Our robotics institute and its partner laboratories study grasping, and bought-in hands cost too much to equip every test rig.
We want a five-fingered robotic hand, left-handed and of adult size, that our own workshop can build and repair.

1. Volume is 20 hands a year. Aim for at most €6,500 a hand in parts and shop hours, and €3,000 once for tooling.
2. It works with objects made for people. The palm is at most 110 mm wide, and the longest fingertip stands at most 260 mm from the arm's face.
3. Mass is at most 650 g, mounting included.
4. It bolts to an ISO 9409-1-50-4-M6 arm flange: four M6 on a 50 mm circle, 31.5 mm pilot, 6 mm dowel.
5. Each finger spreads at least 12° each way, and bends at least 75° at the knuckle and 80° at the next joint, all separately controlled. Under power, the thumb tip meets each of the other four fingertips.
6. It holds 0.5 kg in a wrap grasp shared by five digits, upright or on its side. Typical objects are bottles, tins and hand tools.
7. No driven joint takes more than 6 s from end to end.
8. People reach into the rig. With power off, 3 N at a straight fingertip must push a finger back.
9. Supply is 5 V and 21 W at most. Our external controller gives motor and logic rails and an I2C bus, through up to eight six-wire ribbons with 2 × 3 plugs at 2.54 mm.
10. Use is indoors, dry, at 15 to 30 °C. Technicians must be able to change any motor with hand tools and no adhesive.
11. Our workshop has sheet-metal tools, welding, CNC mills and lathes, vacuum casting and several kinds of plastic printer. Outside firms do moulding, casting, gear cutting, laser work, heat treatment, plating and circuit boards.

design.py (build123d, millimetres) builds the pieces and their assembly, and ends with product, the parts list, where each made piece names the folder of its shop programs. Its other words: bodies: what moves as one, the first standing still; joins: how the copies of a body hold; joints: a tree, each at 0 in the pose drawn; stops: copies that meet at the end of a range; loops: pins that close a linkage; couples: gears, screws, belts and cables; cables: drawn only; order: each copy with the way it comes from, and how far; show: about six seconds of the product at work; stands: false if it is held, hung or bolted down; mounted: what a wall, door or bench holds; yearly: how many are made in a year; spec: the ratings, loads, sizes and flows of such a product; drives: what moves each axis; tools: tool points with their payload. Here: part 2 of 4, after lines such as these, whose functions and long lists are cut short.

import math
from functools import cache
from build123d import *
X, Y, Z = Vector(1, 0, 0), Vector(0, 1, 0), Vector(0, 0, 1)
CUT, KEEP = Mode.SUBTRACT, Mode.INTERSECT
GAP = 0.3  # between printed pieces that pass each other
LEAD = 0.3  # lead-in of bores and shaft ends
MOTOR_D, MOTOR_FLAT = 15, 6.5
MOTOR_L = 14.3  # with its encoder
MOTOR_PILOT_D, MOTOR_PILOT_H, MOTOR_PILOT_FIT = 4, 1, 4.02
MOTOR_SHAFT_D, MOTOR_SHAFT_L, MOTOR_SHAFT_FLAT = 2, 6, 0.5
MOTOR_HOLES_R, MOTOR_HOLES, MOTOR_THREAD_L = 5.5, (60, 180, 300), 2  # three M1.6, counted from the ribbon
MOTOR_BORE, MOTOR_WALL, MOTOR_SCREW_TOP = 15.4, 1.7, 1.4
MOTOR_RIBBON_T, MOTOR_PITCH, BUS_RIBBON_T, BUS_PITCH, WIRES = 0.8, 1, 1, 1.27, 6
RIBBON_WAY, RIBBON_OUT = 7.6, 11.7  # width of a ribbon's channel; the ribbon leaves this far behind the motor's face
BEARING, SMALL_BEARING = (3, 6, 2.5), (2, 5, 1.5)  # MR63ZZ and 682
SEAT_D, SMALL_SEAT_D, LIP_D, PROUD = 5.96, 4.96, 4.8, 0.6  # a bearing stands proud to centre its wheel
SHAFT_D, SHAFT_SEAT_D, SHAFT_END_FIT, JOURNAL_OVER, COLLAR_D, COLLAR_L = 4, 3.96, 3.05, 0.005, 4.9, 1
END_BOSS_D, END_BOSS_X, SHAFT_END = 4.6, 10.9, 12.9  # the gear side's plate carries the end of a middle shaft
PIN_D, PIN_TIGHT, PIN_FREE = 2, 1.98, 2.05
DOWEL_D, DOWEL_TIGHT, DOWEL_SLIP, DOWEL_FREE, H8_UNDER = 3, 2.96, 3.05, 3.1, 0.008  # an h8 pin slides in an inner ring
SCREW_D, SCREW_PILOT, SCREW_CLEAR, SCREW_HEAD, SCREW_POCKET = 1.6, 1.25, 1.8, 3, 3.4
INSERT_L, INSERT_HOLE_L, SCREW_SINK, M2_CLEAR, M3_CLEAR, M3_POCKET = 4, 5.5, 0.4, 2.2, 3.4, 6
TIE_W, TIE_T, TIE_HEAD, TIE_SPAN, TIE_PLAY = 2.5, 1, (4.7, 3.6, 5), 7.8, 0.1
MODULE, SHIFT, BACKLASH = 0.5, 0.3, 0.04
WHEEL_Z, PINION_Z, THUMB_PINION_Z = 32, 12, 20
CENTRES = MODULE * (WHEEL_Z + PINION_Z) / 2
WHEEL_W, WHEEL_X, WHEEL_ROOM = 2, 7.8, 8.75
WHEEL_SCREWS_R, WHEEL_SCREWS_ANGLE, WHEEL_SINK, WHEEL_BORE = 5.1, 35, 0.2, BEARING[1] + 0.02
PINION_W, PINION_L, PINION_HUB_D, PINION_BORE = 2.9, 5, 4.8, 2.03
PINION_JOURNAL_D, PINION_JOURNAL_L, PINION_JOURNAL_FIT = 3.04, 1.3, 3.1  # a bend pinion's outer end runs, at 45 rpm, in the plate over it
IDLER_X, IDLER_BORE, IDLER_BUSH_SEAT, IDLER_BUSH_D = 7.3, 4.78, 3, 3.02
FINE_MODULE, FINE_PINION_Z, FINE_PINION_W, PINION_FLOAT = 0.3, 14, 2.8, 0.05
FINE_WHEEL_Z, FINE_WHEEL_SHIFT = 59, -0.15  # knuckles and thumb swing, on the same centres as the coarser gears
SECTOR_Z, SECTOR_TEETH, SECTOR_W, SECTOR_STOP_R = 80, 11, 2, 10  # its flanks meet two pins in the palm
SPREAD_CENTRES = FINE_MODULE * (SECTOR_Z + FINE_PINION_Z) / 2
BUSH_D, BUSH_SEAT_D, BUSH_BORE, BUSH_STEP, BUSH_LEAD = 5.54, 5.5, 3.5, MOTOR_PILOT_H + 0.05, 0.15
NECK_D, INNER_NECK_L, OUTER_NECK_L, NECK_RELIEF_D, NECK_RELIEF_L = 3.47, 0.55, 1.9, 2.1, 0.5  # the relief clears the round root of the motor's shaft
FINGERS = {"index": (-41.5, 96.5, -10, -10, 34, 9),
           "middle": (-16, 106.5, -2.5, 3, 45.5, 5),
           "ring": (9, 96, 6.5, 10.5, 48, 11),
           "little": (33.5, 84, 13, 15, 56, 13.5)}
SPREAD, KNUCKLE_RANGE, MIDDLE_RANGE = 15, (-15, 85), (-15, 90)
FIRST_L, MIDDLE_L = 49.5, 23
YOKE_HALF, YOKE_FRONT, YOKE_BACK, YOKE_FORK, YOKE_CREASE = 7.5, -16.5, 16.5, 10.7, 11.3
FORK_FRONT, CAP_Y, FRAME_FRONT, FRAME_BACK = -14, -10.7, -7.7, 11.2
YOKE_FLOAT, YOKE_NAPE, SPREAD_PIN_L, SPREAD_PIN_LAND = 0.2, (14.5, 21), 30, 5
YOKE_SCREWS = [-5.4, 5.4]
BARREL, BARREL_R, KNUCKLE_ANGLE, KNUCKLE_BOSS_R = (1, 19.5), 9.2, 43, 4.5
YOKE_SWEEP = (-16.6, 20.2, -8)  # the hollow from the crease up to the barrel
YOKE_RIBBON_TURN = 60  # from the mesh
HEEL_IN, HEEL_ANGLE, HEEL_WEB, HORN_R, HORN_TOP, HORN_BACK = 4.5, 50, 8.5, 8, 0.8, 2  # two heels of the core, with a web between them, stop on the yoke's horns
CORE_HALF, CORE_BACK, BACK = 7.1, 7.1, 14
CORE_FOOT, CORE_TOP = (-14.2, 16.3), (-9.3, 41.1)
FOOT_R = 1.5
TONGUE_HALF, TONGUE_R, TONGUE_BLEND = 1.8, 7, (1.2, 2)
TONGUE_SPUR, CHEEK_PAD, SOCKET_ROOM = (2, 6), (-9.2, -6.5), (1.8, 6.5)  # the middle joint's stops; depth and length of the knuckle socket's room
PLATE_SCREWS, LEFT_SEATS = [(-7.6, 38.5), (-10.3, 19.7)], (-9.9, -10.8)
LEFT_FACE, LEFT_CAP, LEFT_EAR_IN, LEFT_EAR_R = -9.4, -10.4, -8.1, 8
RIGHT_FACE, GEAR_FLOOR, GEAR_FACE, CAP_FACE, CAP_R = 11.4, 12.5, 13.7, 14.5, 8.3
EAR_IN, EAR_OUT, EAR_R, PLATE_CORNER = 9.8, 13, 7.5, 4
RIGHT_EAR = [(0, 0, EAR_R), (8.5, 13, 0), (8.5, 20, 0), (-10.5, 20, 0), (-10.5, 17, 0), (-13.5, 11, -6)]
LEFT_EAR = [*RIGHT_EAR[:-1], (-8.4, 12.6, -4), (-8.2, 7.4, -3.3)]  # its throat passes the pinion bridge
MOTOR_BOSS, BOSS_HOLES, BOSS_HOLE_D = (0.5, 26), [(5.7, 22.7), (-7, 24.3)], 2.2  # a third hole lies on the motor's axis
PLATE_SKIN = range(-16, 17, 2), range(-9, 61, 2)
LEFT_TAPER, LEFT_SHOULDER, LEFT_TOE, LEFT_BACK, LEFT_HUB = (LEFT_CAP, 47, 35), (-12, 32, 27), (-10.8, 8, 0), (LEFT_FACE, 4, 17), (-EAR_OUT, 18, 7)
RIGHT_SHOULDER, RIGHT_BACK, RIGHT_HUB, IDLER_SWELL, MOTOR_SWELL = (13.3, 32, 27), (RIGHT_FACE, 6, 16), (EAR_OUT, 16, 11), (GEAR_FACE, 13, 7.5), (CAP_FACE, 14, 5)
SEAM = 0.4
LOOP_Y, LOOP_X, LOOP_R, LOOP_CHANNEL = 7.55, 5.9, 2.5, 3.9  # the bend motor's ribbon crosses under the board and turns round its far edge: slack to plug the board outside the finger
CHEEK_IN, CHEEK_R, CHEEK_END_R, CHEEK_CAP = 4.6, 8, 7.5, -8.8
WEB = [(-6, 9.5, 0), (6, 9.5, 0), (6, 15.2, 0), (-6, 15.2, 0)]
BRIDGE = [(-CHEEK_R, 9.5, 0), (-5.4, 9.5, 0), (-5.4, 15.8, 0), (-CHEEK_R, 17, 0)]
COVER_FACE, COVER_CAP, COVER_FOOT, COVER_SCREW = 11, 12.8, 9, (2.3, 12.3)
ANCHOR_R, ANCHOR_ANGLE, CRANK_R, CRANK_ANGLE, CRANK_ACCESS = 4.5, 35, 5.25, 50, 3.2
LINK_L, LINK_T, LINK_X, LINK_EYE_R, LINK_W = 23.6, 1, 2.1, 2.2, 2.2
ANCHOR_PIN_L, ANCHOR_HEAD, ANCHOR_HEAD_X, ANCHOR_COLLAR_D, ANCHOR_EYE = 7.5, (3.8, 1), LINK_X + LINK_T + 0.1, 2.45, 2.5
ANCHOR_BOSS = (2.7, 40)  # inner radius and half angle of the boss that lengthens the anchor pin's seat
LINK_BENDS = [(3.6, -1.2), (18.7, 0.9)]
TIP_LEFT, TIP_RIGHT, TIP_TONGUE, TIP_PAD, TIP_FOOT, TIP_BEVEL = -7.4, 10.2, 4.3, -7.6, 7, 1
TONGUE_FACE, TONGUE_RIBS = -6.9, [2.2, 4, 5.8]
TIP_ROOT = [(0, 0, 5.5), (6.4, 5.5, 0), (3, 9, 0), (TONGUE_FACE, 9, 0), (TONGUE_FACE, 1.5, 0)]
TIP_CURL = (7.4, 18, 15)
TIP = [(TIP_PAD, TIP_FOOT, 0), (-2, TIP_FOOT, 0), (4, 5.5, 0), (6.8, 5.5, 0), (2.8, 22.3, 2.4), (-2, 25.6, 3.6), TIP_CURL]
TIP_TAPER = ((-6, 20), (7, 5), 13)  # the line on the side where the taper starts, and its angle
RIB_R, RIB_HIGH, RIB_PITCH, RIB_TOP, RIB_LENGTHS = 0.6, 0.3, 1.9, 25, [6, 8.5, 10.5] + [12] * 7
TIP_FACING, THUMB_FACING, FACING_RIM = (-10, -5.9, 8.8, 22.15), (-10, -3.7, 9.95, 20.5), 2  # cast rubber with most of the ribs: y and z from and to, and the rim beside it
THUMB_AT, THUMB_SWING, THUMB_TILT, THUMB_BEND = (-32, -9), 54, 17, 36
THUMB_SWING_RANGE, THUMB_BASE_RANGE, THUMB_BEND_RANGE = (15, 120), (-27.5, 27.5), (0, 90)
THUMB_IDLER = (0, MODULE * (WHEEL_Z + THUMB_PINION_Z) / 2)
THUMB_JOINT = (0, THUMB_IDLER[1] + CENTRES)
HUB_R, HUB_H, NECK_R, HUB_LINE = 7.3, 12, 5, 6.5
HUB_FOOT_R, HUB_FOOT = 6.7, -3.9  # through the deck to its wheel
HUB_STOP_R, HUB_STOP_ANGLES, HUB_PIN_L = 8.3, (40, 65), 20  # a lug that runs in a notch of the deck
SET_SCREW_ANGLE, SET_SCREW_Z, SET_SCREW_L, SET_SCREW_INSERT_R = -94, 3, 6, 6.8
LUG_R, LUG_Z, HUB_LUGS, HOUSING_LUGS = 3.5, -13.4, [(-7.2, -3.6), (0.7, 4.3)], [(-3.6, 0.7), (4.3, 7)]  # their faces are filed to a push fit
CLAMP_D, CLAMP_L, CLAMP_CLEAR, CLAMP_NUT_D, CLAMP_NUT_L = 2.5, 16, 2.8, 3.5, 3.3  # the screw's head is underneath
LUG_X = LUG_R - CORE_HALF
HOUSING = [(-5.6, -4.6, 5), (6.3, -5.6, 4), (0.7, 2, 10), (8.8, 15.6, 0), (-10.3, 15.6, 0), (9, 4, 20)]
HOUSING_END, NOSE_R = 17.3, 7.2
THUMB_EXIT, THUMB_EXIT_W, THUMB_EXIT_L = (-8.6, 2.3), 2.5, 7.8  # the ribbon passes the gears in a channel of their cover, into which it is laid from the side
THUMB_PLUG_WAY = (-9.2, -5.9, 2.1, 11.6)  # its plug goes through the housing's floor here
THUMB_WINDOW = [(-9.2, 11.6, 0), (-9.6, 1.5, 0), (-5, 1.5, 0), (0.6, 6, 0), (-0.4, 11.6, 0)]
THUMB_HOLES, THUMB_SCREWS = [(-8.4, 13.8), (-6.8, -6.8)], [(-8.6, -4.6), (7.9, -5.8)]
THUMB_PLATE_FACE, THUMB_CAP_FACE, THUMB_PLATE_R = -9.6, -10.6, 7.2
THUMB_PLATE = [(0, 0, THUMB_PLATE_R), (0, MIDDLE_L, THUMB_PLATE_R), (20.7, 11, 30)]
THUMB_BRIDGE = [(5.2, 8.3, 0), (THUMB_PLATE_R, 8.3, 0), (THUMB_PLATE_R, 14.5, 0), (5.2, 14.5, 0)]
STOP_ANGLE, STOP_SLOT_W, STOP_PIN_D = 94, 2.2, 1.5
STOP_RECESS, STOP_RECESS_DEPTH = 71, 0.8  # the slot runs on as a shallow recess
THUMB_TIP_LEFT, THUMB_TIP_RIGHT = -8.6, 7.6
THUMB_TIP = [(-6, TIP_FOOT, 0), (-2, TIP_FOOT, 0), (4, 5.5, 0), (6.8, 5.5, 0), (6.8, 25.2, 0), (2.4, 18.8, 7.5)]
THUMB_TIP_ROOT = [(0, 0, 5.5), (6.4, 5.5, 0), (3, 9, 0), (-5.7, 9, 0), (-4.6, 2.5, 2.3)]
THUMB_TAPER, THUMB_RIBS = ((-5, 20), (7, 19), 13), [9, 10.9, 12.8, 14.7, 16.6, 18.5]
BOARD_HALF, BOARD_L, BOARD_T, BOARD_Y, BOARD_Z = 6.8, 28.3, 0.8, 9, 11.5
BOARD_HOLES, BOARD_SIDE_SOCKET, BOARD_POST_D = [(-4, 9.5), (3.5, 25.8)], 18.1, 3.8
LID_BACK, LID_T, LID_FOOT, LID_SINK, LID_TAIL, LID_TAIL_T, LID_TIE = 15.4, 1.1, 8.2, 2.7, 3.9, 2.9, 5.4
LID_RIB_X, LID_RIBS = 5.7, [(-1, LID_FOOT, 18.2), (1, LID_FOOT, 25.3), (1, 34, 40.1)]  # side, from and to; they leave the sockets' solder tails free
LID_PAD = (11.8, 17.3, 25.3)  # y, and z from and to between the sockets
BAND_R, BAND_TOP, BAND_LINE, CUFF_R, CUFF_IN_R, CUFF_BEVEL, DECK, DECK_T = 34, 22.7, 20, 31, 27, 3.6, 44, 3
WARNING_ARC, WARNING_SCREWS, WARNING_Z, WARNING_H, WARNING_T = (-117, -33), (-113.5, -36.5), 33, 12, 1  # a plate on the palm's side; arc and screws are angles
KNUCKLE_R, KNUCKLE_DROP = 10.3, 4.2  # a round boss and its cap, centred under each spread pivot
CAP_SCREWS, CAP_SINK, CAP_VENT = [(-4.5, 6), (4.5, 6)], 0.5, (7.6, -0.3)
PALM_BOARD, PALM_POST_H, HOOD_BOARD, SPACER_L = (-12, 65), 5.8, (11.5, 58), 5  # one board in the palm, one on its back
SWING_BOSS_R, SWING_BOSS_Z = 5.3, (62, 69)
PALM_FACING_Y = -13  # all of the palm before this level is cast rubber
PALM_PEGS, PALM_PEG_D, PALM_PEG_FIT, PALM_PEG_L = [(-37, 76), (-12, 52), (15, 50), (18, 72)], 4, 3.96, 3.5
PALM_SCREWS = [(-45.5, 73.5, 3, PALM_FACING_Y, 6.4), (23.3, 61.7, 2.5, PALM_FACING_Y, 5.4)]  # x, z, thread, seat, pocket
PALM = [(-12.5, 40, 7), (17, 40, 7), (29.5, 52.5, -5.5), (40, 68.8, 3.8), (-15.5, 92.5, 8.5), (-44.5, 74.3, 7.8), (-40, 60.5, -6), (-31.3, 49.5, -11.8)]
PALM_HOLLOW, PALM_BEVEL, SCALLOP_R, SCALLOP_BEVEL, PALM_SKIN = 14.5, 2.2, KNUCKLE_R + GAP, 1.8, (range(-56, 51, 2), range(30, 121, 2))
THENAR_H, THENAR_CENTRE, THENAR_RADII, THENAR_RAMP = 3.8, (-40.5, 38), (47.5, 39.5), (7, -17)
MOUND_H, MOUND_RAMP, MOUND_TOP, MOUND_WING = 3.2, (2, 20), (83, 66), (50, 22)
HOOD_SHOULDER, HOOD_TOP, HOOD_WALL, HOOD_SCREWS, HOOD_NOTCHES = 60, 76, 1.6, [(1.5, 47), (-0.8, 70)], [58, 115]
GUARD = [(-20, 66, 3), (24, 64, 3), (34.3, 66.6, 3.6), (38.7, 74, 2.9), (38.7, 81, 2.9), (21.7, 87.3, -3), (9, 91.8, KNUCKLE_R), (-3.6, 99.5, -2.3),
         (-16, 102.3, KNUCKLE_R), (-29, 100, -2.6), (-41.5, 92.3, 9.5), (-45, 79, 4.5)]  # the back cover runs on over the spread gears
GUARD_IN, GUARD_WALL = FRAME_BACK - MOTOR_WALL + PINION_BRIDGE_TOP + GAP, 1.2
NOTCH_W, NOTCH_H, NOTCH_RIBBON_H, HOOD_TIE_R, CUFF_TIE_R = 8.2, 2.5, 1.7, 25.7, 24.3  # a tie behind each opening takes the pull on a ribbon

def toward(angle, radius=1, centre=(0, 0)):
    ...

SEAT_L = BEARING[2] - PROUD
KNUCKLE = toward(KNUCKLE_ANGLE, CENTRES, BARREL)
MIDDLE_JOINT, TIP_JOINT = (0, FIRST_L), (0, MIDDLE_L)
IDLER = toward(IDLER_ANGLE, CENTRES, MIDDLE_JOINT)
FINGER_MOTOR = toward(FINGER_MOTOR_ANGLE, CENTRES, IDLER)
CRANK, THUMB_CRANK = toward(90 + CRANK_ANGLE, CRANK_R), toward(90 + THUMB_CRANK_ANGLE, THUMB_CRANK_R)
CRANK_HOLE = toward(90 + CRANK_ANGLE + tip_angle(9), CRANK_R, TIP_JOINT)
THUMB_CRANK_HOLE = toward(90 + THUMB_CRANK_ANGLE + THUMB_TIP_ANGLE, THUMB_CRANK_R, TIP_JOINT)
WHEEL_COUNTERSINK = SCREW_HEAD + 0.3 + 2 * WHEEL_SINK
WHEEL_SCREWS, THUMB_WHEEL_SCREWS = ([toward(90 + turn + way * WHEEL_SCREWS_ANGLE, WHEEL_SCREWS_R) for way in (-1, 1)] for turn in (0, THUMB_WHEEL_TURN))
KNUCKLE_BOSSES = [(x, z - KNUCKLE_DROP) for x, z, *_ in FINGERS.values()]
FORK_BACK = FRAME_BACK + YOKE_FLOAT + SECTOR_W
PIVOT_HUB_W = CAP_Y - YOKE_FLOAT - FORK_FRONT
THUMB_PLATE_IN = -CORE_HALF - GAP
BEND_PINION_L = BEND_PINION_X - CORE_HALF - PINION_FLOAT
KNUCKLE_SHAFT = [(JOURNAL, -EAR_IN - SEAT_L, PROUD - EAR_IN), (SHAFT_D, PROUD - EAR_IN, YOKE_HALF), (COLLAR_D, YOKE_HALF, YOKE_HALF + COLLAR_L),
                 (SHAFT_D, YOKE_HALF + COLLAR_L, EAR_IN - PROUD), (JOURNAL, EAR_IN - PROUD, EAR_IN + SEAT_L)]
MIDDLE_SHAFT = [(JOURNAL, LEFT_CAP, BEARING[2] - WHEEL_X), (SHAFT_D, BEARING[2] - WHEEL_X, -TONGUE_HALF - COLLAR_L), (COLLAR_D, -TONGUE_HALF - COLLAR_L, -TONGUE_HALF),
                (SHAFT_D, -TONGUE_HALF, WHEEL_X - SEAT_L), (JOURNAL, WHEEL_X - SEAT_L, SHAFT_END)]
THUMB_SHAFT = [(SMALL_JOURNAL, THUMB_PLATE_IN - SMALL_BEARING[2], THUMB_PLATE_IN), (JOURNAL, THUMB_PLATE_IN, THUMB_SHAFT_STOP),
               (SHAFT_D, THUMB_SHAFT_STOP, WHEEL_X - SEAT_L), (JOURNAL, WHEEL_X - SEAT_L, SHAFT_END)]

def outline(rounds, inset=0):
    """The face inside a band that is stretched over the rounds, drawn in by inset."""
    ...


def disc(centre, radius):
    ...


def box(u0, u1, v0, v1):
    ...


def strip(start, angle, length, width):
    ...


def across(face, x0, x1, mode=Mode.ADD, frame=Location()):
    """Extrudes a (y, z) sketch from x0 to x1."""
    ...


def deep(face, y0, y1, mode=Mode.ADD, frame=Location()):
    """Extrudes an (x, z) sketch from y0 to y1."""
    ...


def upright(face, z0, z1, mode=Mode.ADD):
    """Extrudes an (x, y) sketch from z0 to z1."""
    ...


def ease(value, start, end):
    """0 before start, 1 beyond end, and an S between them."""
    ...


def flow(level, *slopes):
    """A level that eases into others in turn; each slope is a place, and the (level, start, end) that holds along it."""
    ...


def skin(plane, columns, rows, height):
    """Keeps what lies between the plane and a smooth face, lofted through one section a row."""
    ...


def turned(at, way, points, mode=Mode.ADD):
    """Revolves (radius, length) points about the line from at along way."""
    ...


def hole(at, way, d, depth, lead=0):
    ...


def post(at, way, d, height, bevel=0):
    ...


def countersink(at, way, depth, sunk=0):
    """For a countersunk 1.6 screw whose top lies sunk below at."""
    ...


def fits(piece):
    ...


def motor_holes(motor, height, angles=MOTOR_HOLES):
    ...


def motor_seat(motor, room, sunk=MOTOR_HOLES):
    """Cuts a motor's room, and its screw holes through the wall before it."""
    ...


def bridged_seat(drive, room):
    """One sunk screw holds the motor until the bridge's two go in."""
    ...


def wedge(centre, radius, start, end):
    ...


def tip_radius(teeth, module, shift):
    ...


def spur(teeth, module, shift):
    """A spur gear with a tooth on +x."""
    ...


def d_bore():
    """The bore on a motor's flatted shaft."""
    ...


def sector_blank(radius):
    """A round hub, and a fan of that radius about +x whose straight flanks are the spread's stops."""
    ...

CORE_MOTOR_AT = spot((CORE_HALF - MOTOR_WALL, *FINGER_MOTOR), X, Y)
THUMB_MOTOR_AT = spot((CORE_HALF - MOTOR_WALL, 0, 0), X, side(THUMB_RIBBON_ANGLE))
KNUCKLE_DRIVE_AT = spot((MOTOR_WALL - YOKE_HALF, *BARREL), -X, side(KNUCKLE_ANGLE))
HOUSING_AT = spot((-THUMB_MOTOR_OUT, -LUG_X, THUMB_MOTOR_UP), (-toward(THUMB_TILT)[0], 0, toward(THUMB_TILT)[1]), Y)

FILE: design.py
def palm_depth(x, z):
    """How far the palm's face stands before the hand's middle plane."""
    thenar = THENAR_H * ease(math.dist((x, z), THENAR_CENTRE), *THENAR_RADII) * ease(x, *THENAR_RAMP)
    return PALM_HOLLOW + thenar + MOUND_H * ease(x, *MOUND_RAMP) * ease(z, *MOUND_TOP) * ease(x, *MOUND_WING)


def bevelled(rim, bevel, mode=Mode.ADD):
    """A wall with a chamfer of even width that follows the palm's face and runs out through it; rim gives its sketch for any set-back."""
    def draped(back, level):
        edges = [[edge @ (k / 16) for k in range(17)] for edge in rim(back).outer_wire().order_edges()]
        return Wire([Edge.make_spline([(p.X, level(p.X, p.Y), p.Y) for p in points], parameters=list(range(17))) for points in edges])
    crest = bevel + 0.8
    add(Solid.make_loft([draped(0, lambda x, z: FRAME_FRONT + 1), draped(0, lambda x, z: bevel + 0.5 - palm_depth(x, z)),
                         draped(crest, lambda x, z: -palm_depth(x, z) - 1), draped(crest, lambda x, z: -2 * PALM_HOLLOW)], ruled=True), mode=mode)


def palm_front():
    """The palm's cover and its facing in one."""
    with BuildPart() as cover:
        bevelled(lambda back: outline(PALM, back), PALM_BEVEL)
        skin(Plane.XZ, *PALM_SKIN, palm_depth)
        for centre in KNUCKLE_BOSSES:
            bevelled(lambda back: wedge(centre, SCALLOP_R + back, 100, 440), SCALLOP_BEVEL, CUT)
        upright(box(-60, 60, FRAME_FRONT, 0), 0, 120, CUT)
        deep(box(-60, 60, 20, DECK + GAP), -25, 0, CUT)
        room = SWING_BOSS_R + GAP
        upright(outline([(*THUMB_AT, room), (THUMB_AT[0] + room, 0, 0), (THUMB_AT[0] - room, 0, 0)]), DECK, SWING_BOSS_Z[1] + GAP, CUT)
        for x, z, thread, seat, pocket in PALM_SCREWS:
            hole((x, seat, z), Y, thread + 0.4, FRAME_FRONT - seat)
            hole((x, seat, z), -Y, pocket, 6)
    return cover.part


def make_palm_cover():
    with BuildPart() as cover:
        add(palm_front())
        deep(box(-60, 60, 0, 120), -25, PALM_FACING_Y, CUT)
        for x, z in PALM_PEGS:
            hole((x, PALM_FACING_Y, z), Y, PALM_PEG_FIT, PALM_PEG_L + GAP)
    return cover.part


def make_palm_facing():
    with BuildPart() as facing:
        add(palm_front())
        deep(box(-60, 60, 0, 120), -25, PALM_FACING_Y, KEEP)
        for x, z in PALM_PEGS:
            post((x, PALM_FACING_Y, z), Y, PALM_PEG_D, PALM_PEG_L, LEAD)
    return facing.part


def make_back_cover():
    def dome(wall):
        rise = HOOD_TOP - HOOD_SHOULDER
        return Plane.XZ * outline([(0, DECK, 0), (CUFF_R - wall, DECK, 0), (CUFF_R - wall, HOOD_SHOULDER - 1, 0), (CUFF_R - rise - 0.01, HOOD_SHOULDER, rise - wall), (0, HOOD_TOP - wall - 0.1, 0)])
    with BuildPart() as outside:
        revolve(dome(0), Axis.Z)
    with BuildPart() as guard:
        deep(outline(GUARD), FRAME_BACK, GUARD_IN + HOOD_WALL)
        fillet(guard.edges().group_by(Axis.Y)[-1], HOOD_WALL)
    with BuildPart() as cover:
        add([outside.part, guard.part])
        revolve(dome(HOOD_WALL), Axis.Z, mode=CUT)
        deep(outline(GUARD, GUARD_WALL), FRAME_BACK, GUARD_IN, CUT)
        for x, z, fan, *_ in FINGERS.values():  # each yoke swings in a scallop
            ends = [(x, z), *(toward(90 - fan + way * SPREAD, YOKE_CREASE, (x, z)) for way in (-1, 1))]
            deep(outline([(*p, YOKE_HALF + GAP) for p in ends]), FRAME_BACK, CUFF_R, CUT)
        for x, z in HOOD_SCREWS:
            with BuildPart(mode=Mode.PRIVATE) as column:
                post((x, FRAME_BACK, z), Y, 7.4, CUFF_R)
                add(outside.part, mode=KEEP)
            add(column.part)
            hole((x, FRAME_BACK, z), Y, 2.5, 2)
            hole((x, FRAME_BACK + 2, z), Y, 4.8, CUFF_R)
        upright(box(-40, 40, -40, FRAME_BACK), DECK, HOOD_TOP + 1, CUT)
        for angle in HOOD_NOTCHES:
            upright(strip(toward(angle, CUFF_R - 4), angle, 6, NOTCH_W), DECK, DECK + NOTCH_H, CUT)
    return cover.part


def make_spread_cap():
    """It closes the motor's bore and is the thrust face of the pivot hub."""
    thick = FRAME_FRONT - CAP_Y
    with BuildPart() as cap:
        post((0, FRAME_FRONT, 0), -Y, 2 * KNUCKLE_R, thick, LEAD)
        hole((0, FRAME_FRONT, KNUCKLE_DROP), -Y, M3_CLEAR, thick, LEAD)
        hole((CAP_VENT[0], CAP_Y, CAP_VENT[1]), Y, 2, thick)
        for x, z in CAP_SCREWS:
            countersink((x, CAP_Y, z), Y, thick, CAP_SINK)
    return cap.part


# Fingers

def yoke_top(gap=0):
    return [(*KNUCKLE, KNUCKLE_BOSS_R + gap), (*BARREL, BARREL_R + gap), YOKE_SWEEP, (YOKE_FRONT, YOKE_CREASE, 0)]


def make_yoke():
    shoulder, horn = YOKE_HALF + GAP, toward(HEEL_ANGLE + KNUCKLE_RANGE[0], HORN_R, KNUCKLE)
    with BuildPart() as yoke:
        across(outline([(YOKE_FRONT, -YOKE_HALF, 0), (YOKE_BACK, -YOKE_HALF, 0), (YOKE_BACK, YOKE_CREASE, 0), (*YOKE_NAPE, 0), *yoke_top()]), -YOKE_HALF, YOKE_HALF)
        deep(outline([(0, 0, YOKE_HALF), (YOKE_HALF, 40, 0), (-YOKE_HALF, 40, 0)]), YOKE_FRONT, YOKE_BACK, KEEP)
        for x0, x1 in ((-YOKE_HALF, -HEEL_IN), (HEEL_IN, YOKE_HALF)):
            across(outline([(*KNUCKLE, 0), (*YOKE_NAPE, 0), (YOKE_BACK, horn[1] - HORN_BACK, 0), (horn[0] + HORN_TOP, horn[1], 0), (*horn, 0)]), x0, x1)
        across(outline([(FORK_FRONT, -9, 0), (FORK_BACK, -9, 0), (FORK_BACK, YOKE_FORK, 0), (CAP_Y - YOKE_FLOAT, YOKE_FORK, 0), (CAP_Y - YOKE_FLOAT, shoulder, 0), (FORK_FRONT, shoulder, 0)]),
               -YOKE_HALF, YOKE_HALF, CUT)
        across(disc((BARREL[0], YOKE_FORK + 0.5), 2.3), -YOKE_HALF, YOKE_HALF)  # bead under the barrel
        bridged_seat(KNUCKLE_DRIVE_AT, 2 * YOKE_HALF - MOTOR_WALL)
        hole((YOKE_HALF, BARREL[0], YOKE_FORK + 0.7), -X, 2.4, 4)  # a hook lifts the motor out here
        across(strip(BARREL, KNUCKLE_ANGLE - YOKE_RIBBON_TURN, 18, RIBBON_WAY - 1), YOKE_HALF - 2.6, YOKE_HALF, CUT)
        for x in (*YOKE_SCREWS, 0):  # a punch drives the spread pin out through the middle hole
            hole((x, YOKE_FRONT, 0), Y, M2_CLEAR, FORK_FRONT - YOKE_FRONT)
        for x in YOKE_SCREWS:
            hole((x, YOKE_BACK, 0), -Y, M2_CLEAR, YOKE_BACK - FORK_BACK)
        hole((0, YOKE_BACK, 0), -Y, LIP_D, YOKE_BACK - FORK_BACK)
        fits("yoke")
    return yoke.part


def bent_yoke():
    """The room that the yoke takes when the knuckle is fully bent; only its hollow is touched."""
    return Rot(0, 0, -KNUCKLE_RANGE[1]) * Pos(-KNUCKLE[0], -KNUCKLE[1]) * outline([(KNUCKLE[0], 0, 0), *yoke_top(GAP)])


def segment(back, corner=0):
    """The side outline of the first segment, as far back as given."""
    rear = [(back - corner, BOARD_Z + corner, corner), (back, CORE_TOP[1], 0)]
    face = (outline([(*CORE_FOOT, 0), (CORE_FOOT[0] / 2, BOARD_Z, 0), *rear, (*CORE_TOP, 0)]) - bent_yoke()).face()
    return face.fillet_2d(FOOT_R, [face.vertices().sort_by(Axis.X)[0]])


def seam(x0, x1):
    """The shadow gap between the core and a side plate."""
    across(outline([(CORE_FOOT[0] - 1, CORE_FOOT[1] - 1, 0), (CORE_FOOT[0] + 0.8, CORE_FOOT[1] - 1, 0), (CORE_TOP[0] + 0.8, CORE_TOP[1] + 0.01, 0), (CORE_TOP[0] - 1, CORE_TOP[1] + 0.01, 0)]), x0, x1, CUT)


def heel():
    """Its back lies on a horn when the knuckle is fully open."""
    corners = [(0, BOARD_Z), (0, KNUCKLE_BOSS_R), toward(HEEL_ANGLE, KNUCKLE_BOSS_R + 1), toward(HEEL_ANGLE, HORN_R + 0.5), (CORE_BACK - SOCKET_ROOM[0], BOARD_Z)]
    return outline([(*p, 0) for p in corners]) - bent_yoke()


def make_core():
    web = toward(90 + MIDDLE_RANGE[0], WEB[0][1], MIDDLE_JOINT)
    toe, crest = (toward(MIDDLE_RANGE[0], y, web) for y in TONGUE_SPUR)
    flare, waist = TONGUE_HALF + TONGUE_BLEND[0], CORE_TOP[1] + TONGUE_BLEND[1]
    with BuildPart() as core:
        across(segment(CORE_BACK), -CORE_HALF, CORE_HALF)
        for x0, x1 in ((-CORE_HALF, -HEEL_IN), (HEEL_IN, CORE_HALF)):
            across(heel(), x0, x1)
        across(heel() & box(0, BACK, HEEL_WEB, BOARD_Z), -HEEL_IN, HEEL_IN)
        across(outline([(CORE_TOP[0] + 0.05, CORE_TOP[1], 0), (TONGUE_R, CORE_TOP[1], 0), (*MIDDLE_JOINT, TONGUE_R)]), -TONGUE_HALF, TONGUE_HALF)
        across(outline([(0, FIRST_L + TONGUE_R - 1, 0), (TONGUE_R - 0.5, FIRST_L - 1, 0), (*crest, 0), (*toe, 0)]), -TONGUE_HALF, TONGUE_HALF)  # the middle segment's web stops on this spur
        across(wedge(MIDDLE_JOINT, TONGUE_R, *(90 - ANCHOR_ANGLE + way * ANCHOR_BOSS[1] for way in (-1, 1))) - disc(MIDDLE_JOINT, ANCHOR_BOSS[0]), GAP - CHEEK_IN, -TONGUE_HALF)
        deep(outline([(-flare, CORE_TOP[1], 0), (flare, CORE_TOP[1], 0), (TONGUE_HALF, waist, 0), (-TONGUE_HALF, waist, 0)]), CHEEK_PAD[0] + LEAD, TONGUE_R)
        across(box(*CHEEK_PAD, CORE_TOP[1], FIRST_L - CHEEK_R), -CORE_HALF, CORE_HALF)  # and its cheeks, fully bent, on this pad
        across(box(CORE_BACK - SOCKET_ROOM[0], CORE_BACK, BOARD_Z, BOARD_Z + SOCKET_ROOM[1]), -CORE_HALF, CORE_HALF, CUT)
        for u, v in BOARD_HOLES:
            post((-u, CORE_BACK, BOARD_Z + v), Y, BOARD_POST_D, BOARD_Y - CORE_BACK)
        motor_seat(CORE_MOTOR_AT, 2 * CORE_HALF - MOTOR_WALL)
        across(strip(FINGER_MOTOR, 0, 10, RIBBON_WAY), -CORE_HALF, LOOP_CHANNEL - CORE_HALF, CUT)
        fits("core")
    return core.part


def left_face(y, z):
    """Thin at the middle joint, with a shoulder over the motor; it thins again to its toe and its back, and swells into the knuckle's ear."""
    return flow(LEFT_FACE, (z, LEFT_TAPER), (z, LEFT_SHOULDER), (math.dist((y, z), CORE_FOOT), LEFT_TOE), (y, LEFT_BACK), (math.hypot(y, z), LEFT_HUB))


def make_left_plate():
    with BuildPart() as plate:
        across(segment(BACK, PLATE_CORNER), -EAR_OUT - 1, -CORE_HALF)
        across(outline(LEFT_EAR), -EAR_OUT - 1, -EAR_IN)
        across(outline([(*CORE_TOP, 0), (BACK, CORE_TOP[1], 0), (*MIDDLE_JOINT, LEFT_EAR_R)]), -EAR_OUT - 1, LEFT_EAR_IN)
        skin(Plane.YZ, *PLATE_SKIN, left_face)
        post((LEFT_EAR_IN, *MIDDLE_JOINT), -X, 2 * LEFT_EAR_R - 0.2, LEFT_EAR_IN - LEFT_CAP, LEAD)
        hole((-CORE_HALF, *FINGER_MOTOR), -X, MOTOR_BORE, MOTOR_L + MOTOR_WALL + GAP - 2 * CORE_HALF)  # the motor's back
        seam(-CORE_HALF - SEAM, -CORE_HALF)
        for p, seat in zip(PLATE_SCREWS, LEFT_SEATS):
            hole((seat, *p), X, SCREW_CLEAR, -seat - CORE_HALF)
            hole((seat, *p), -X, SCREW_POCKET, 4)
        for p, size in (((0, 0), LIP_D), *((p, SCREW_PILOT) for p in WHEEL_SCREWS)):
            hole((-EAR_IN, *p), -X, size, 4)
        fits("left_plate")
    return plate.part


def right_face(y, z):
    """One skin: a shoulder along the front, a neck over the idler, and a broad swell over the motor that runs out into the knuckle's ear."""
    neck = min(math.dist((y, z), IDLER), math.dist((y, z), MIDDLE_JOINT))
    return flow(RIGHT_FACE, (z, RIGHT_SHOULDER), (y, RIGHT_BACK), (neck, IDLER_SWELL), (math.dist((y, z), MOTOR_BOSS), MOTOR_SWELL), (math.hypot(y, z), RIGHT_HUB))


def make_gear_plate():
    with BuildPart() as plate:
        across(segment(BACK, PLATE_CORNER), CORE_HALF, CAP_FACE + 1)
        across(outline(RIGHT_EAR), EAR_IN, CAP_FACE + 1)
        across(outline([(*IDLER, WHEEL_ROOM + 0.2), (*MIDDLE_JOINT, CAP_R - LEAD)]), GEAR_FLOOR, CAP_FACE + 1)
        skin(Plane.YZ, *PLATE_SKIN, right_face)
        post((GEAR_FLOOR, *MIDDLE_JOINT), X, 2 * CAP_R, CAP_FACE - GEAR_FLOOR, LEAD)
        across(disc(IDLER, WHEEL_ROOM), CORE_HALF, GEAR_FLOOR, CUT)
        across(disc(FINGER_MOTOR, tip_radius(PINION_Z, MODULE, SHIFT) + 0.5), CORE_HALF, GEAR_FLOOR, CUT)
        across(disc(MIDDLE_JOINT, WHEEL_ROOM), CORE_HALF, GEAR_FLOOR, CUT)
        across(strip((CORE_BACK - GAP, FINGER_MOTOR[1]), 0, BACK, RIBBON_WAY), CORE_HALF, LOOP_X + LOOP_R + MOTOR_RIBBON_T, CUT)  # room for the ribbon's loop
        seam(CORE_HALF, CORE_HALF + SEAM)
        for p in PLATE_SCREWS:
            hole((RIGHT_FACE, *p), -X, SCREW_CLEAR, RIGHT_FACE - CORE_HALF)
            hole((RIGHT_FACE, *p), X, SCREW_POCKET, 4)
        for p in (*BOSS_HOLES, FINGER_MOTOR):
            hole((CORE_HALF, *p), X, BOSS_HOLE_D, CAP_FACE)
        hole((GEAR_FLOOR, *IDLER), X, PIN_FREE, 4)
        post((GEAR_FLOOR, *MIDDLE_JOINT), -X, END_BOSS_D, GEAR_FLOOR - END_BOSS_X)
        hole((EAR_IN, 0, 0), X, LIP_D, 4)
        fits("gear_plate")
    return plate.part

def make_board_lid():
    half, inside, top, board = CORE_HALF - 0.1, LID_BACK - LID_T, CORE_TOP[1], BOARD_Y + BOARD_T
    with BuildPart() as lid:
        across(outline([(inside, LID_FOOT, 0), (LID_BACK, LID_FOOT + 1, 0), (LID_BACK - 1, top - 1, 1), (CORE_BACK + 0.2, top, 0), (CORE_BACK + 0.2, top - 1, 0), (inside, top - 1, 0)]), -half, half)
        for way, z0, z1 in LID_RIBS:
            across(box(board + 0.1, inside, z0, z1), *sorted((way * LID_RIB_X, way * half)))
        across(box(LID_PAD[0], inside, *LID_PAD[1:]), -half, half)
        deep(box(-RIBBON_WAY / 2, RIBBON_WAY / 2, LID_TAIL, LID_FOOT + 1) + box(-RIBBON_WAY / 2, half - 2, LID_TAIL - 1.2, LID_TAIL), LID_BACK - LID_TAIL_T, LID_BACK)  # the ribbon is tied to this tail
        for u, v in BOARD_HOLES:
            post((-u, board, BOARD_Z + v), Y, BOARD_POST_D, inside - board)
            post((-u, inside, BOARD_Z + v), -Y, 5.2, LID_SINK)
            hole((-u, LID_BACK, BOARD_Z + v), -Y, SCREW_CLEAR, LID_BACK - BOARD_Y)
            hole((-u, LID_BACK, BOARD_Z + v), -Y, SCREW_POCKET, LID_SINK)
    return lid.part


def cheek():
    return outline([(0, 0, CHEEK_R), (*TIP_JOINT, CHEEK_END_R), (-CHEEK_R, BRIDGE[-1][1], 0)])


def gear_cheek():
    """The cheek that carries the wheel; its rim is set back to pass the idler's pinion."""
    across(cheek(), CHEEK_IN, WHEEL_X)
    hole((WHEEL_X, *CRANK_HOLE), -X, CRANK_ACCESS, WHEEL_X - CHEEK_IN)
    across(box(-10, 10, -10, 4) - disc((0, 0), CENTRES - tip_radius(PINION_Z, MODULE, SHIFT) - GAP), IDLER_X - GAP, WHEEL_X, CUT)


def make_middle():
    with BuildPart() as middle:
        across(cheek(), -WHEEL_X, -CHEEK_IN)
        post((-WHEEL_X, *TIP_JOINT), -X, 2 * CHEEK_END_R - 0.2, -WHEEL_X - CHEEK_CAP, LEAD)
        gear_cheek()
        across(outline(BRIDGE), -CHEEK_IN, CHEEK_IN)
        across(outline(WEB), -CHEEK_IN, LINK_X - 0.4)
        hole((-WHEEL_X, 0, 0), X, LIP_D, 2 * WHEEL_X)
        hole((-WHEEL_X, 0, 0), X, COLLAR_D + GAP, WHEEL_X)  # the shaft's collar goes in through this lip
        fits("middle")
    return middle.part


def make_middle_cover():
    with BuildPart() as cover:
        across(cheek() & box(-10, 10, COVER_FOOT, 40), WHEEL_X + SEAM, COVER_FACE)
        across(outline([(-6.8, COVER_FOOT, 0), (6.8, COVER_FOOT, 0), (*TIP_JOINT, CHEEK_END_R - 1)]), WHEEL_X, WHEEL_X + SEAM)
        post((COVER_FACE, *TIP_JOINT), X, 2 * CHEEK_END_R - 0.2, COVER_CAP - COVER_FACE, LEAD)
        hole((WHEEL_X, *TIP_JOINT), X, PIN_D + 0.2, 2.8)
        hole((WHEEL_X, *COVER_SCREW), X, SCREW_CLEAR, COVER_FACE - WHEEL_X)
        hole((COVER_FACE, *COVER_SCREW), -X, SCREW_POCKET, SCREW_SINK)
        post((WHEEL_X, *CRANK_HOLE), -X, CRANK_ACCESS - 0.4, WHEEL_X - CHEEK_IN - 0.1, LEAD)  # shuts the link's pin in
    return cover.part


def tip_body(profile, root, left, right, taper, crank):
    """Pad, tapered sides and slotted tongue of a tip."""
    start, end, angle = taper
    along = Vector(0, end[0] - start[0], end[1] - start[1]).normalized()
    up = X.cross(along)
    across(outline(profile), left, right)
    for x, way in ((left, -1), (right, 1)):
        lean = X * way * math.cos(math.radians(angle)) + up * math.sin(math.radians(angle))
        split(bisect_by=Plane(origin=(x, *start), z_dir=lean), keep=Keep.BOTTOM)
    across(outline([(0, 0, CHEEK_END_R + GAP), (TIP_PAD - 0.5, TIP_FOOT, 0)]), left, right, CUT)
    across(outline(root), -TIP_TONGUE, TIP_TONGUE)
    across(outline([(-9, -7, 0), (4, -7, 0), (2, 1, 0), (*crank, LINK_EYE_R + 0.5), (-9, crank[1] + 1, 0)]), LINK_X - 0.2, LINK_X + LINK_T + 0.2, CUT)


def rib(y, z, middle, length):
    post((middle - length / 2, y + RIB_R - RIB_HIGH, z), X, 2 * RIB_R, length)


def make_fingertip(mode=CUT):
    """With KEEP it is the facing that fills the tip's pocket."""
    middle = (TIP_LEFT + TIP_RIGHT) / 2
    with BuildPart() as tip:
        tip_body(TIP, TIP_ROOT, TIP_LEFT, TIP_RIGHT, TIP_TAPER, CRANK)
        for x, way in ((TIP_LEFT, 1), (TIP_RIGHT, -1)):
            upright(outline([(x - way, TIP_PAD - 1, 0), (x + way * (TIP_BEVEL + 1), TIP_PAD - 1, 0), (x - way, TIP_PAD + TIP_BEVEL + 1, 0)][::way]), 0, 30, CUT)
        for k, length in enumerate(RIB_LENGTHS):
            z = RIB_TOP - k * RIB_PITCH
            rib(TIP_CURL[0] - math.sqrt(TIP_CURL[2] ** 2 - max(z - TIP_CURL[1], 0) ** 2), z, middle, length)
        for z in TONGUE_RIBS:
            rib(TONGUE_FACE, z, (LINK_X - TIP_TONGUE) / 2, LINK_X + TIP_TONGUE - 1)
        fits("fingertip")
        across(box(*TIP_FACING), TIP_LEFT + FACING_RIM, TIP_RIGHT - FACING_RIM, mode)
    return tip.part


# Thumb

def lug(y0, y1, root):
    """A lug about the thumb's clamp screw that reaches to z = root."""
    ends = [(LUG_X + LUG_R, root, 0), (LUG_X - LUG_R, root, 0)]
    with BuildPart() as part:
        deep(outline([(LUG_X, LUG_Z, LUG_R), *(ends if root > LUG_Z else ends[::-1])]), y0, y1)
        fillet(part.edges().filter_by(GeomType.CIRCLE), 0.6)
    return part.part


def make_thumb_hub():
    top = SWING_BOSS_Z[0] - DECK - GAP
    with BuildPart() as hub:
        turned((0, 0, 0), Z, [(0, GAP), (HUB_R, GAP), (HUB_R, HUB_LINE - 0.3), (HUB_R - 0.2, HUB_LINE), (HUB_R, HUB_LINE + 0.3),
                              (HUB_R, HUB_H - 1), (HUB_R - 1, HUB_H), (NECK_R, HUB_H + 1.5), (NECK_R, top), (0, top)])
        for y0, y1 in HUB_LUGS:
            add(HOUSING_AT * lug(y0, y1, LUG_Z - 9))
        deep(disc((LUG_X, LUG_Z), CLAMP_CLEAR / 2), *HUB_LUGS[1], CUT, HOUSING_AT)
        deep(disc((LUG_X, LUG_Z), CLAMP_NUT_D / 2), *HUB_LUGS[0], CUT, HOUSING_AT)
        upright(box(-20, 20, -20, 20), -5, GAP, CUT)
        post((0, 0, GAP), -Z, 2 * HUB_FOOT_R, GAP - HUB_FOOT, LEAD)
        upright(wedge((0, 0), HUB_STOP_R, *HUB_STOP_ANGLES), 0.2 - DECK_T, GAP)
        hole((0, 0, HUB_FOOT), Z, LIP_D, SEAT_L + 1)
        hole((0, 0, HUB_FOOT), Z, PIN_D, SET_SCREW_Z - HUB_FOOT)  # for a punch
        outward = Vector(*toward(SET_SCREW_ANGLE))  # the set screw locks the upper pin
        hole(Z * SET_SCREW_Z + outward * (SET_SCREW_INSERT_R - INSERT_L), outward, 4, HUB_R)
        hole(Z * SET_SCREW_Z, outward, M3_CLEAR - 0.2, HUB_R)
        fits("thumb_hub")
    return hub.part


def thumb_exit(opened=0):
    y, z = THUMB_EXIT
    return box(y - THUMB_EXIT_W / 2 - opened, y + THUMB_EXIT_W / 2, z - THUMB_EXIT_L / 2, z + THUMB_EXIT_L / 2)


def make_thumb_housing():
    with BuildPart() as housing:
        across(outline(HOUSING), -CORE_HALF, CORE_HALF)
        across(outline([(HOUSING[4][0], HOUSING[4][1], 0), (*HOUSING[3][:2], 0), (*THUMB_JOINT, NOSE_R), (-5, HOUSING_END + 1, 0), (-10.2, HOUSING_END, 0)]), -CORE_HALF, TONGUE_HALF)
        for y0, y1 in HOUSING_LUGS:
            add(lug(y0, y1, LUG_Z + 7))
        hole((LUG_X, HOUSING_LUGS[0][0], LUG_Z), Y, CLAMP_CLEAR, HOUSING_LUGS[1][1] - HOUSING_LUGS[0][0])
        hole((-CORE_HALF, *THUMB_JOINT), X, M3_CLEAR, CORE_HALF)
        motor_seat(THUMB_MOTOR_AT, 2 * CORE_HALF - MOTOR_WALL)
        across(outline(THUMB_WINDOW), -CORE_HALF, CORE_HALF - MOTOR_WALL, CUT)
        post((CORE_HALF, *THUMB_IDLER), -X, 2.5 * PIN_D, CORE_HALF + TONGUE_HALF)
        across(thumb_exit(), -3, CORE_HALF, CUT)
        across(box(*THUMB_PLUG_WAY), CORE_HALF - MOTOR_WALL, CORE_HALF, CUT)
        for p in THUMB_HOLES:
            hole((-CORE_HALF, *p), X, 1.5, 3)
        fits("thumb_housing")
    return housing.part


def make_thumb_gear_cover():
    with BuildPart() as cover:
        across(outline(HOUSING), CORE_HALF, GEAR_FACE)
        across(outline([(*THUMB_IDLER, WHEEL_ROOM + 1.1), (*THUMB_JOINT, CAP_R - 1)]), GEAR_FLOOR, GEAR_FACE)
        post((GEAR_FLOOR, *THUMB_JOINT), X, 2 * NOSE_R, CAP_FACE - GEAR_FLOOR, LEAD)
        across(disc((0, 0), tip_radius(THUMB_PINION_Z, MODULE, SHIFT) + 0.5) + disc(THUMB_IDLER, WHEEL_ROOM), CORE_HALF, GEAR_FLOOR, CUT)
        across(box(-12, 12, THUMB_IDLER[1] - 2, THUMB_JOINT[1]), CORE_HALF, GEAR_FLOOR, CUT)
        across(thumb_exit(THUMB_EXIT_W), CORE_HALF, GEAR_FACE, CUT)
        for p in THUMB_SCREWS:
            hole((RIGHT_FACE, *p), -X, SCREW_CLEAR, RIGHT_FACE - CORE_HALF)
            across(outline([(*p, SCREW_POCKET / 2), (1.5 * p[0], 1.5 * p[1], SCREW_POCKET)]), RIGHT_FACE, GEAR_FACE, CUT)
        post((GEAR_FLOOR, *THUMB_JOINT), -X, END_BOSS_D, GEAR_FLOOR - END_BOSS_X)
        fits("thumb_gear_cover")
    return cover.part


def stop_slot(start, end):
    with BuildSketch(mode=Mode.PRIVATE) as slot:
        SlotArc(Edge.make_three_point_arc(*(toward(90 - a, ANCHOR_R) for a in (start, (start + end) / 2, end))), STOP_SLOT_W)
    return slot.sketch


def make_thumb_link():
    play = math.degrees((STOP_SLOT_W - STOP_PIN_D) / 2 / ANCHOR_R)
    straight, bent = STOP_ANGLE + THUMB_BEND_RANGE[0] + play, STOP_ANGLE + THUMB_BEND_RANGE[1] - play
    with BuildPart() as link:
        across(outline(THUMB_PLATE), THUMB_PLATE_FACE, THUMB_PLATE_IN)
        across(disc(TIP_JOINT, THUMB_PLATE_R - 0.1), THUMB_PLATE_IN, -CHEEK_IN)
        post((THUMB_PLATE_FACE, *TIP_JOINT), -X, 2 * THUMB_PLATE_R - 0.2, THUMB_PLATE_FACE - THUMB_CAP_FACE, LEAD)
        gear_cheek()
        across(outline(THUMB_BRIDGE), THUMB_PLATE_IN, CHEEK_IN)
        hole((WHEEL_X, *THUMB_CRANK_HOLE), -X, CRANK_ACCESS, WHEEL_X - CHEEK_IN)
        across(stop_slot(STOP_RECESS, bent), THUMB_PLATE_FACE, THUMB_PLATE_FACE + STOP_RECESS_DEPTH, CUT)
        across(stop_slot(straight, bent), THUMB_PLATE_FACE, THUMB_PLATE_IN, CUT)
        hole((THUMB_PLATE_IN, 0, 0), -X, 4, SMALL_BEARING[2] + 0.2)  # clears the inner ring
        hole((THUMB_PLATE_FACE, 0, 0), X, 2.9, 2)  # as wide as the drill's point opens it
        hole((WHEEL_X, 0, 0), -X, SMALL_SEAT_D + 0.2, WHEEL_X - CHEEK_IN)  # the small seat is reamed through this lip
        fits("thumb_link")
    return link.part


def make_thumb_tip(mode=CUT):
    """With KEEP it is the facing, as at the fingertip."""
    (y0, z0, _), (cy, cz, radius) = THUMB_TIP[0], THUMB_TIP[-1]
    with BuildPart() as tip:
        tip_body(THUMB_TIP, THUMB_TIP_ROOT, THUMB_TIP_LEFT, THUMB_TIP_RIGHT, THUMB_TAPER, THUMB_CRANK)
        for z in THUMB_RIBS:
            rib(y0 + (cy - radius - y0) * (z - z0) / (cz - z0), z, (THUMB_TIP_LEFT + THUMB_TIP_RIGHT) / 2, 10)
        fits("thumb_tip")
        across(box(*THUMB_FACING), THUMB_TIP_LEFT + FACING_RIM, THUMB_TIP_RIGHT - FACING_RIM, mode)
    return tip.part


def make_finger_facing():
    return make_fingertip(KEEP)


def make_thumb_facing():
    return make_thumb_tip(KEEP)


# Gears, shafts, link and board

def screwed_wheel(teeth, module, shift, countersink_d=SCREW_CLEAR):
    """Centred on a bearing's outer ring and held by two screws."""
    upright(spur(teeth, module, shift), 0, WHEEL_W)
    hole((0, 0, 0), Z, WHEEL_BORE, WHEEL_W)
    for way in (-1, 1):
        hole((*toward(way * WHEEL_SCREWS_ANGLE, WHEEL_SCREWS_R), WHEEL_W), -Z, SCREW_CLEAR, WHEEL_W, (countersink_d - SCREW_CLEAR) / 2)


def make_joint_wheel():
    with BuildPart() as wheel:
        screwed_wheel(WHEEL_Z, MODULE, -SHIFT)
    return wheel.part


def make_fine_wheel():
    with BuildPart() as wheel:
        screwed_wheel(FINE_WHEEL_Z, FINE_MODULE, FINE_WHEEL_SHIFT, WHEEL_COUNTERSINK)
    return wheel.part


def make_idler_wheel():
    with BuildPart() as wheel:
        upright(spur(WHEEL_Z, MODULE, -SHIFT), 0, WHEEL_W)
        hole((0, 0, 0), Z, IDLER_BORE, WHEEL_W)
    return wheel.part


def pinion(teeth, length):
    upright(spur(teeth, MODULE, SHIFT), 0, PINION_W)
    post((0, 0, PINION_W), Z, PINION_HUB_D, length - PINION_W, LEAD)


def journals(length, outer_d, outer_l):
    """Both journals of a motor's pinion, and the bore with which it slides on the flat; the motor lies toward +z."""
    end = length + INNER_NECK_L
    post((0, 0, length), Z, NECK_D, INNER_NECK_L)
    post((0, 0, 0), -Z, outer_d, outer_l)
    upright(d_bore(), -outer_l, end, CUT)
    hole((0, 0, end), -Z, NECK_RELIEF_D, NECK_RELIEF_L)


def bend_pinion(teeth):
    pinion(teeth, BEND_PINION_L)
    journals(BEND_PINION_L, PINION_JOURNAL_D, PINION_JOURNAL_L)


def make_motor_pinion():
    with BuildPart() as gear:
        bend_pinion(PINION_Z)
    return gear.part


def make_thumb_pinion():
    with BuildPart() as gear:
        bend_pinion(THUMB_PINION_Z)
    return gear.part


def make_idler_pinion():
    with BuildPart() as gear:
        pinion(PINION_Z, PINION_L)
        hole((0, 0, 0), Z, IDLER_BUSH_SEAT, PINION_L)
    return gear.part


def make_idler_bush():
    with BuildPart() as bush:
        post((0, 0, 0), Z, IDLER_BUSH_D, PINION_L, BUSH_LEAD)
        hole((0, 0, 0), Z, PIN_FREE, PINION_L)
    return bush.part


def make_fine_pinion():
    with BuildPart() as gear:
        upright(spur(FINE_PINION_Z, FINE_MODULE, SHIFT), 0, FINE_PINION_W)
        journals(FINE_PINION_W, NECK_D, OUTER_NECK_L)
    return gear.part


def pivot_holes(width):
    """The bore on the spread pin, and two M2 for the yoke's screws."""
    hole((0, 0, 0), Z, DOWEL_SLIP, width)
    for y in YOKE_SCREWS:
        hole((0, y, 0), Z, 2, width)


def make_spread_sector():
    with BuildPart() as sector:
        upright(spur(SECTOR_Z, FINE_MODULE, -SHIFT), 0, SECTOR_W)
        upright(sector_blank(SPREAD_CENTRES), 0, SECTOR_W, KEEP)
        pivot_holes(SECTOR_W)
    return sector.part


def make_pivot_hub():
    with BuildPart() as hub:
        post((0, 0, 0), Z, 2 * YOKE_HALF, PIVOT_HUB_W, LEAD)
        pivot_holes(PIVOT_HUB_W)
    return hub.part


def shaft_profile(steps):
    """(radius, z) along a stepped shaft with a lead-in at both ends."""
    (d0, z0, _), (d1, _, z1) = steps[0], steps[-1]
    corners = [(d / 2, z) for d, a, b in steps for z in (a, b)]
    return [(d0 / 2 - LEAD, z0), (d0 / 2, z0 + LEAD), *corners[1:-1], (d1 / 2, z1 - LEAD), (d1 / 2 - LEAD, z1)]


def shaft(steps):
    with BuildPart() as part:
        turned((0, 0, 0), Z, [(0, steps[0][1]), *shaft_profile(steps), (0, steps[-1][2])])
    return part.part


def make_knuckle_shaft():
    return shaft(KNUCKLE_SHAFT)


def make_middle_shaft():
    return shaft(MIDDLE_SHAFT)


def make_thumb_shaft():
    return shaft(THUMB_SHAFT)


def make_anchor_pin():
    """The link turns on its collar, between the head and the tongue; the shank is knurled."""
    head, high = ANCHOR_HEAD
    with BuildPart() as part:
        post((0, 0, 0), -Z, head, high)
        post((0, 0, 0), Z, ANCHOR_COLLAR_D, ANCHOR_HEAD_X - TONGUE_HALF)
        post((0, 0, 0), Z, PIN_D, ANCHOR_PIN_L, LEAD)
    return part.part


def make_coupling_link():
    (x0, y0), (x1, y1) = LINK_BENDS
    half = LINK_W / 2
    with BuildPart() as link:
        upright(outline([(0, 0, LINK_EYE_R), (x0 + 0.8, y0 + 0.05, half), (x1, y1 - 3 * half, -2 * half), (LINK_L, 0, LINK_EYE_R),
                         (x1, y1, half), (x0 + 0.4, y0 + 2 * half + 0.1, -half)]), 0, LINK_T)
        for x, eye in ((0, ANCHOR_EYE), (LINK_L, PIN_FREE)):
            hole((x, 0, 0), Z, eye, LINK_T)
    return link.part


def make_axis_board():
    with BuildPart() as board:
        upright(box(-BOARD_HALF, BOARD_HALF, 0, BOARD_L), 0, BOARD_T)
        for p in BOARD_HOLES:
            hole((*p, 0), Z, SCREW_CLEAR, BOARD_T)
    return board.part


# Bought parts

@cache
def make_motor_case():
    with BuildPart() as case:
        post((0, 0, 0), -Z, MOTOR_D, MOTOR_L, LEAD)
        upright(box(MOTOR_FLAT, MOTOR_D, -MOTOR_D, MOTOR_D), -MOTOR_L, 4 - MOTOR_L, CUT)
        post((0, 0, 0), Z, MOTOR_PILOT_D, MOTOR_PILOT_H)
        hole((0, 0, MOTOR_PILOT_H), -Z, MOTOR_SHAFT_D + 0.06, MOTOR_PILOT_H + 4.05)
        for at in motor_holes(Location(), 0):
            hole(at, -Z, SCREW_D, MOTOR_THREAD_L)
    return case.part


@cache
def make_motor_shaft():
    with BuildPart() as output:
        post((0, 0, -4), Z, MOTOR_SHAFT_D, MOTOR_SHAFT_L + 4, 0.15)
        upright(box(MOTOR_SHAFT_FLAT, 2, -2, 2), MOTOR_PILOT_H + 0.4, MOTOR_SHAFT_L, CUT)
    return output.part


def inner_ring(bore, outside, width):
    land, groove, middle = bore / 2 + 0.5, bore / 2 + 0.3, width / 2
    with BuildPart() as ring:
        turned((0, 0, 0), Z, [(bore / 2, 0), (land, 0), (land, middle - 0.3), (groove, middle - 0.3), (groove, middle + 0.3), (land, middle + 0.3), (land, width), (bore / 2, width)])
    return ring.part


def outer_ring(bore, outside, width):
    shield, ball, rim, middle = bore / 2 + 0.53, bore / 2 + 0.33, outside / 2 - 0.45, width / 2
    with BuildPart() as ring:
        turned((0, 0, 0), Z, [(shield, 0.2), (rim, 0.2), (rim, 0), (outside / 2, 0), (outside / 2, width), (rim, width), (rim, width - 0.2), (shield, width - 0.2),
                              (shield, middle + 0.27), (ball, middle + 0.27), (ball, middle - 0.27), (shield, middle - 0.27)])
    return ring.part


def pin(d, length):
    with BuildPart() as part:
        turned((0, 0, 0), Z, [(0, 0), (0.4 * d, 0), (d / 2, d / 10), (d / 2, length - d / 10), (0.4 * d, length), (0, length)])
    return part.part


def grooved_pin(d, length):
    with BuildPart() as part:
        add(pin(d, length))
        for k in range(3):
            upright(strip(toward(120 * k, 0.43 * d), 120 * k, d, d / 10), length / 2, length, CUT)
    return part.part


def cross(top, span, depth):
    for a, b in ((span, span / 4), (span / 4, span)):
        upright(box(-a / 2, a / 2, -b / 2, b / 2), top - depth, top, CUT)


def pan_screw(d, length, head, high, point=0.2):
    with BuildPart() as screw:
        turned((0, 0, 0), Z, [(0, -length), (d / 2 - point, -length), (d / 2, 1.5 * point - length), (d / 2, 0), (head / 2, 0), (head / 2, 0.45 * high),
                              (0.44 * head, 0.8 * high), (0.3 * head, high), (0, high)])
        cross(high, 0.55 * head, 0.6 * high)
    return screw.part


def sunk_screw(length):
    cone = (SCREW_HEAD - SCREW_D) / 2
    with BuildPart() as screw:
        turned((0, 0, 0), Z, [(0, -length), (0.6, -length), (SCREW_D / 2, 0.2 - length), (SCREW_D / 2, -0.15 - cone), (SCREW_HEAD / 2, -0.15), (SCREW_HEAD / 2, 0), (0, 0)])
        cross(0, 1.6, 0.5)
    return screw.part


def hexagon(top, flats, depth):
    upright(outline([(*toward(60 * k, flats / math.sqrt(3)), 0) for k in range(6)]), top - depth, top, CUT)


def cap_screw(d, length, head, key):
    with BuildPart() as screw:
        post((0, 0, 0), Z, head, d, d / 10)
        post((0, 0, 0), -Z, d, length, d / 8)
        hexagon(d, key, 0.55 * d)
    return screw.part


def button_screw(d, length, head, high, key):
    with BuildPart() as screw:
        turned((0, 0, 0), Z, [(0, 0), (head / 2, 0), (head / 2, 0.15 * high), (0.45 * head, 0.45 * high), (0.22 * head, high), (0, high)])
        post((0, 0, 0), -Z, d, length, d / 8)
        hexagon(high, key, 0.7 * high)
    return screw.part


def set_screw(d, length, key):
    with BuildPart() as screw:
        post((0, 0, 0), -Z, d, length, d / 8)
        hexagon(0, key, 0.65 * d)
    return screw.part


def make_clamp_nut():
    """A closed sleeve nut with a flanged pan head; its shank is knurled."""
    with BuildPart() as nut:
        turned((0, 0, 0), Z, [(0, 0), (3, 0), (3, 0.5), (2.5, 0.5), (2.5, 1.5), (2.2, 2.2), (1.5, 2.6), (0, 2.6)])
        post((0, 0, 0), -Z, CLAMP_NUT_D, CLAMP_NUT_L)
        hole((0, 0, -CLAMP_NUT_L), Z, CLAMP_D, CLAMP_NUT_L + 1.4)
    return nut.part


def cable_tie(thick):
    """Drawn round a ribbon that runs along x and lies along y; the head stands at the +y end of the upper run."""
    (wide, high, long), half = TIE_HEAD, TIE_SPAN / 2
    corners = [(-half, -thick / 2), (half, -thick / 2), (half, thick / 2), (-half, thick / 2)]
    with BuildPart() as tie:
        across(outline([(*p, TIE_T) for p in corners]), -TIE_W / 2, TIE_W / 2)
        across(box(half, half + high, (thick + TIE_T - long) / 2, (thick + TIE_T + long) / 2), -wide / 2, wide / 2)
        across(outline([(*p, 0) for p in corners]), -TIE_W / 2, TIE_W / 2, CUT)
    return tie.part


def insert(d, length):
    with BuildPart() as part:
        post((0, 0, 0), -Z, d + 1, length)
        hole((0, 0, 0), -Z, d, length)
    return part.part


def washer(bore, outside, thick, cone=0):
    """With a cone it is a disc spring, whose bore stands so much higher than its rim."""
    with BuildPart() as part:
        turned((0, 0, 0), Z, [(bore / 2, cone), (outside / 2, 0), (outside / 2, thick), (bore / 2, thick + cone)])
    return part.part


def make_spacer():
    with BuildPart() as spacer:
        post((0, 0, 0), Z, 4, SPACER_L)
        hole((0, 0, 0), Z, M2_CLEAR, SPACER_L)
    return spacer.part


def make_warning_plate():
    """Bent to the cuff's round, and drawn where it stands."""
    with BuildPart() as plate:
        upright(wedge((0, 0), CUFF_R + WARNING_T, *WARNING_ARC) - disc((0, 0), CUFF_R), WARNING_Z - WARNING_H / 2, WARNING_Z + WARNING_H / 2)
        for angle in WARNING_SCREWS:
            hole((*toward(angle, CUFF_R + WARNING_T), WARNING_Z), -Vector(*toward(angle)), SCREW_CLEAR, 2 * WARNING_T)
    return plate.part
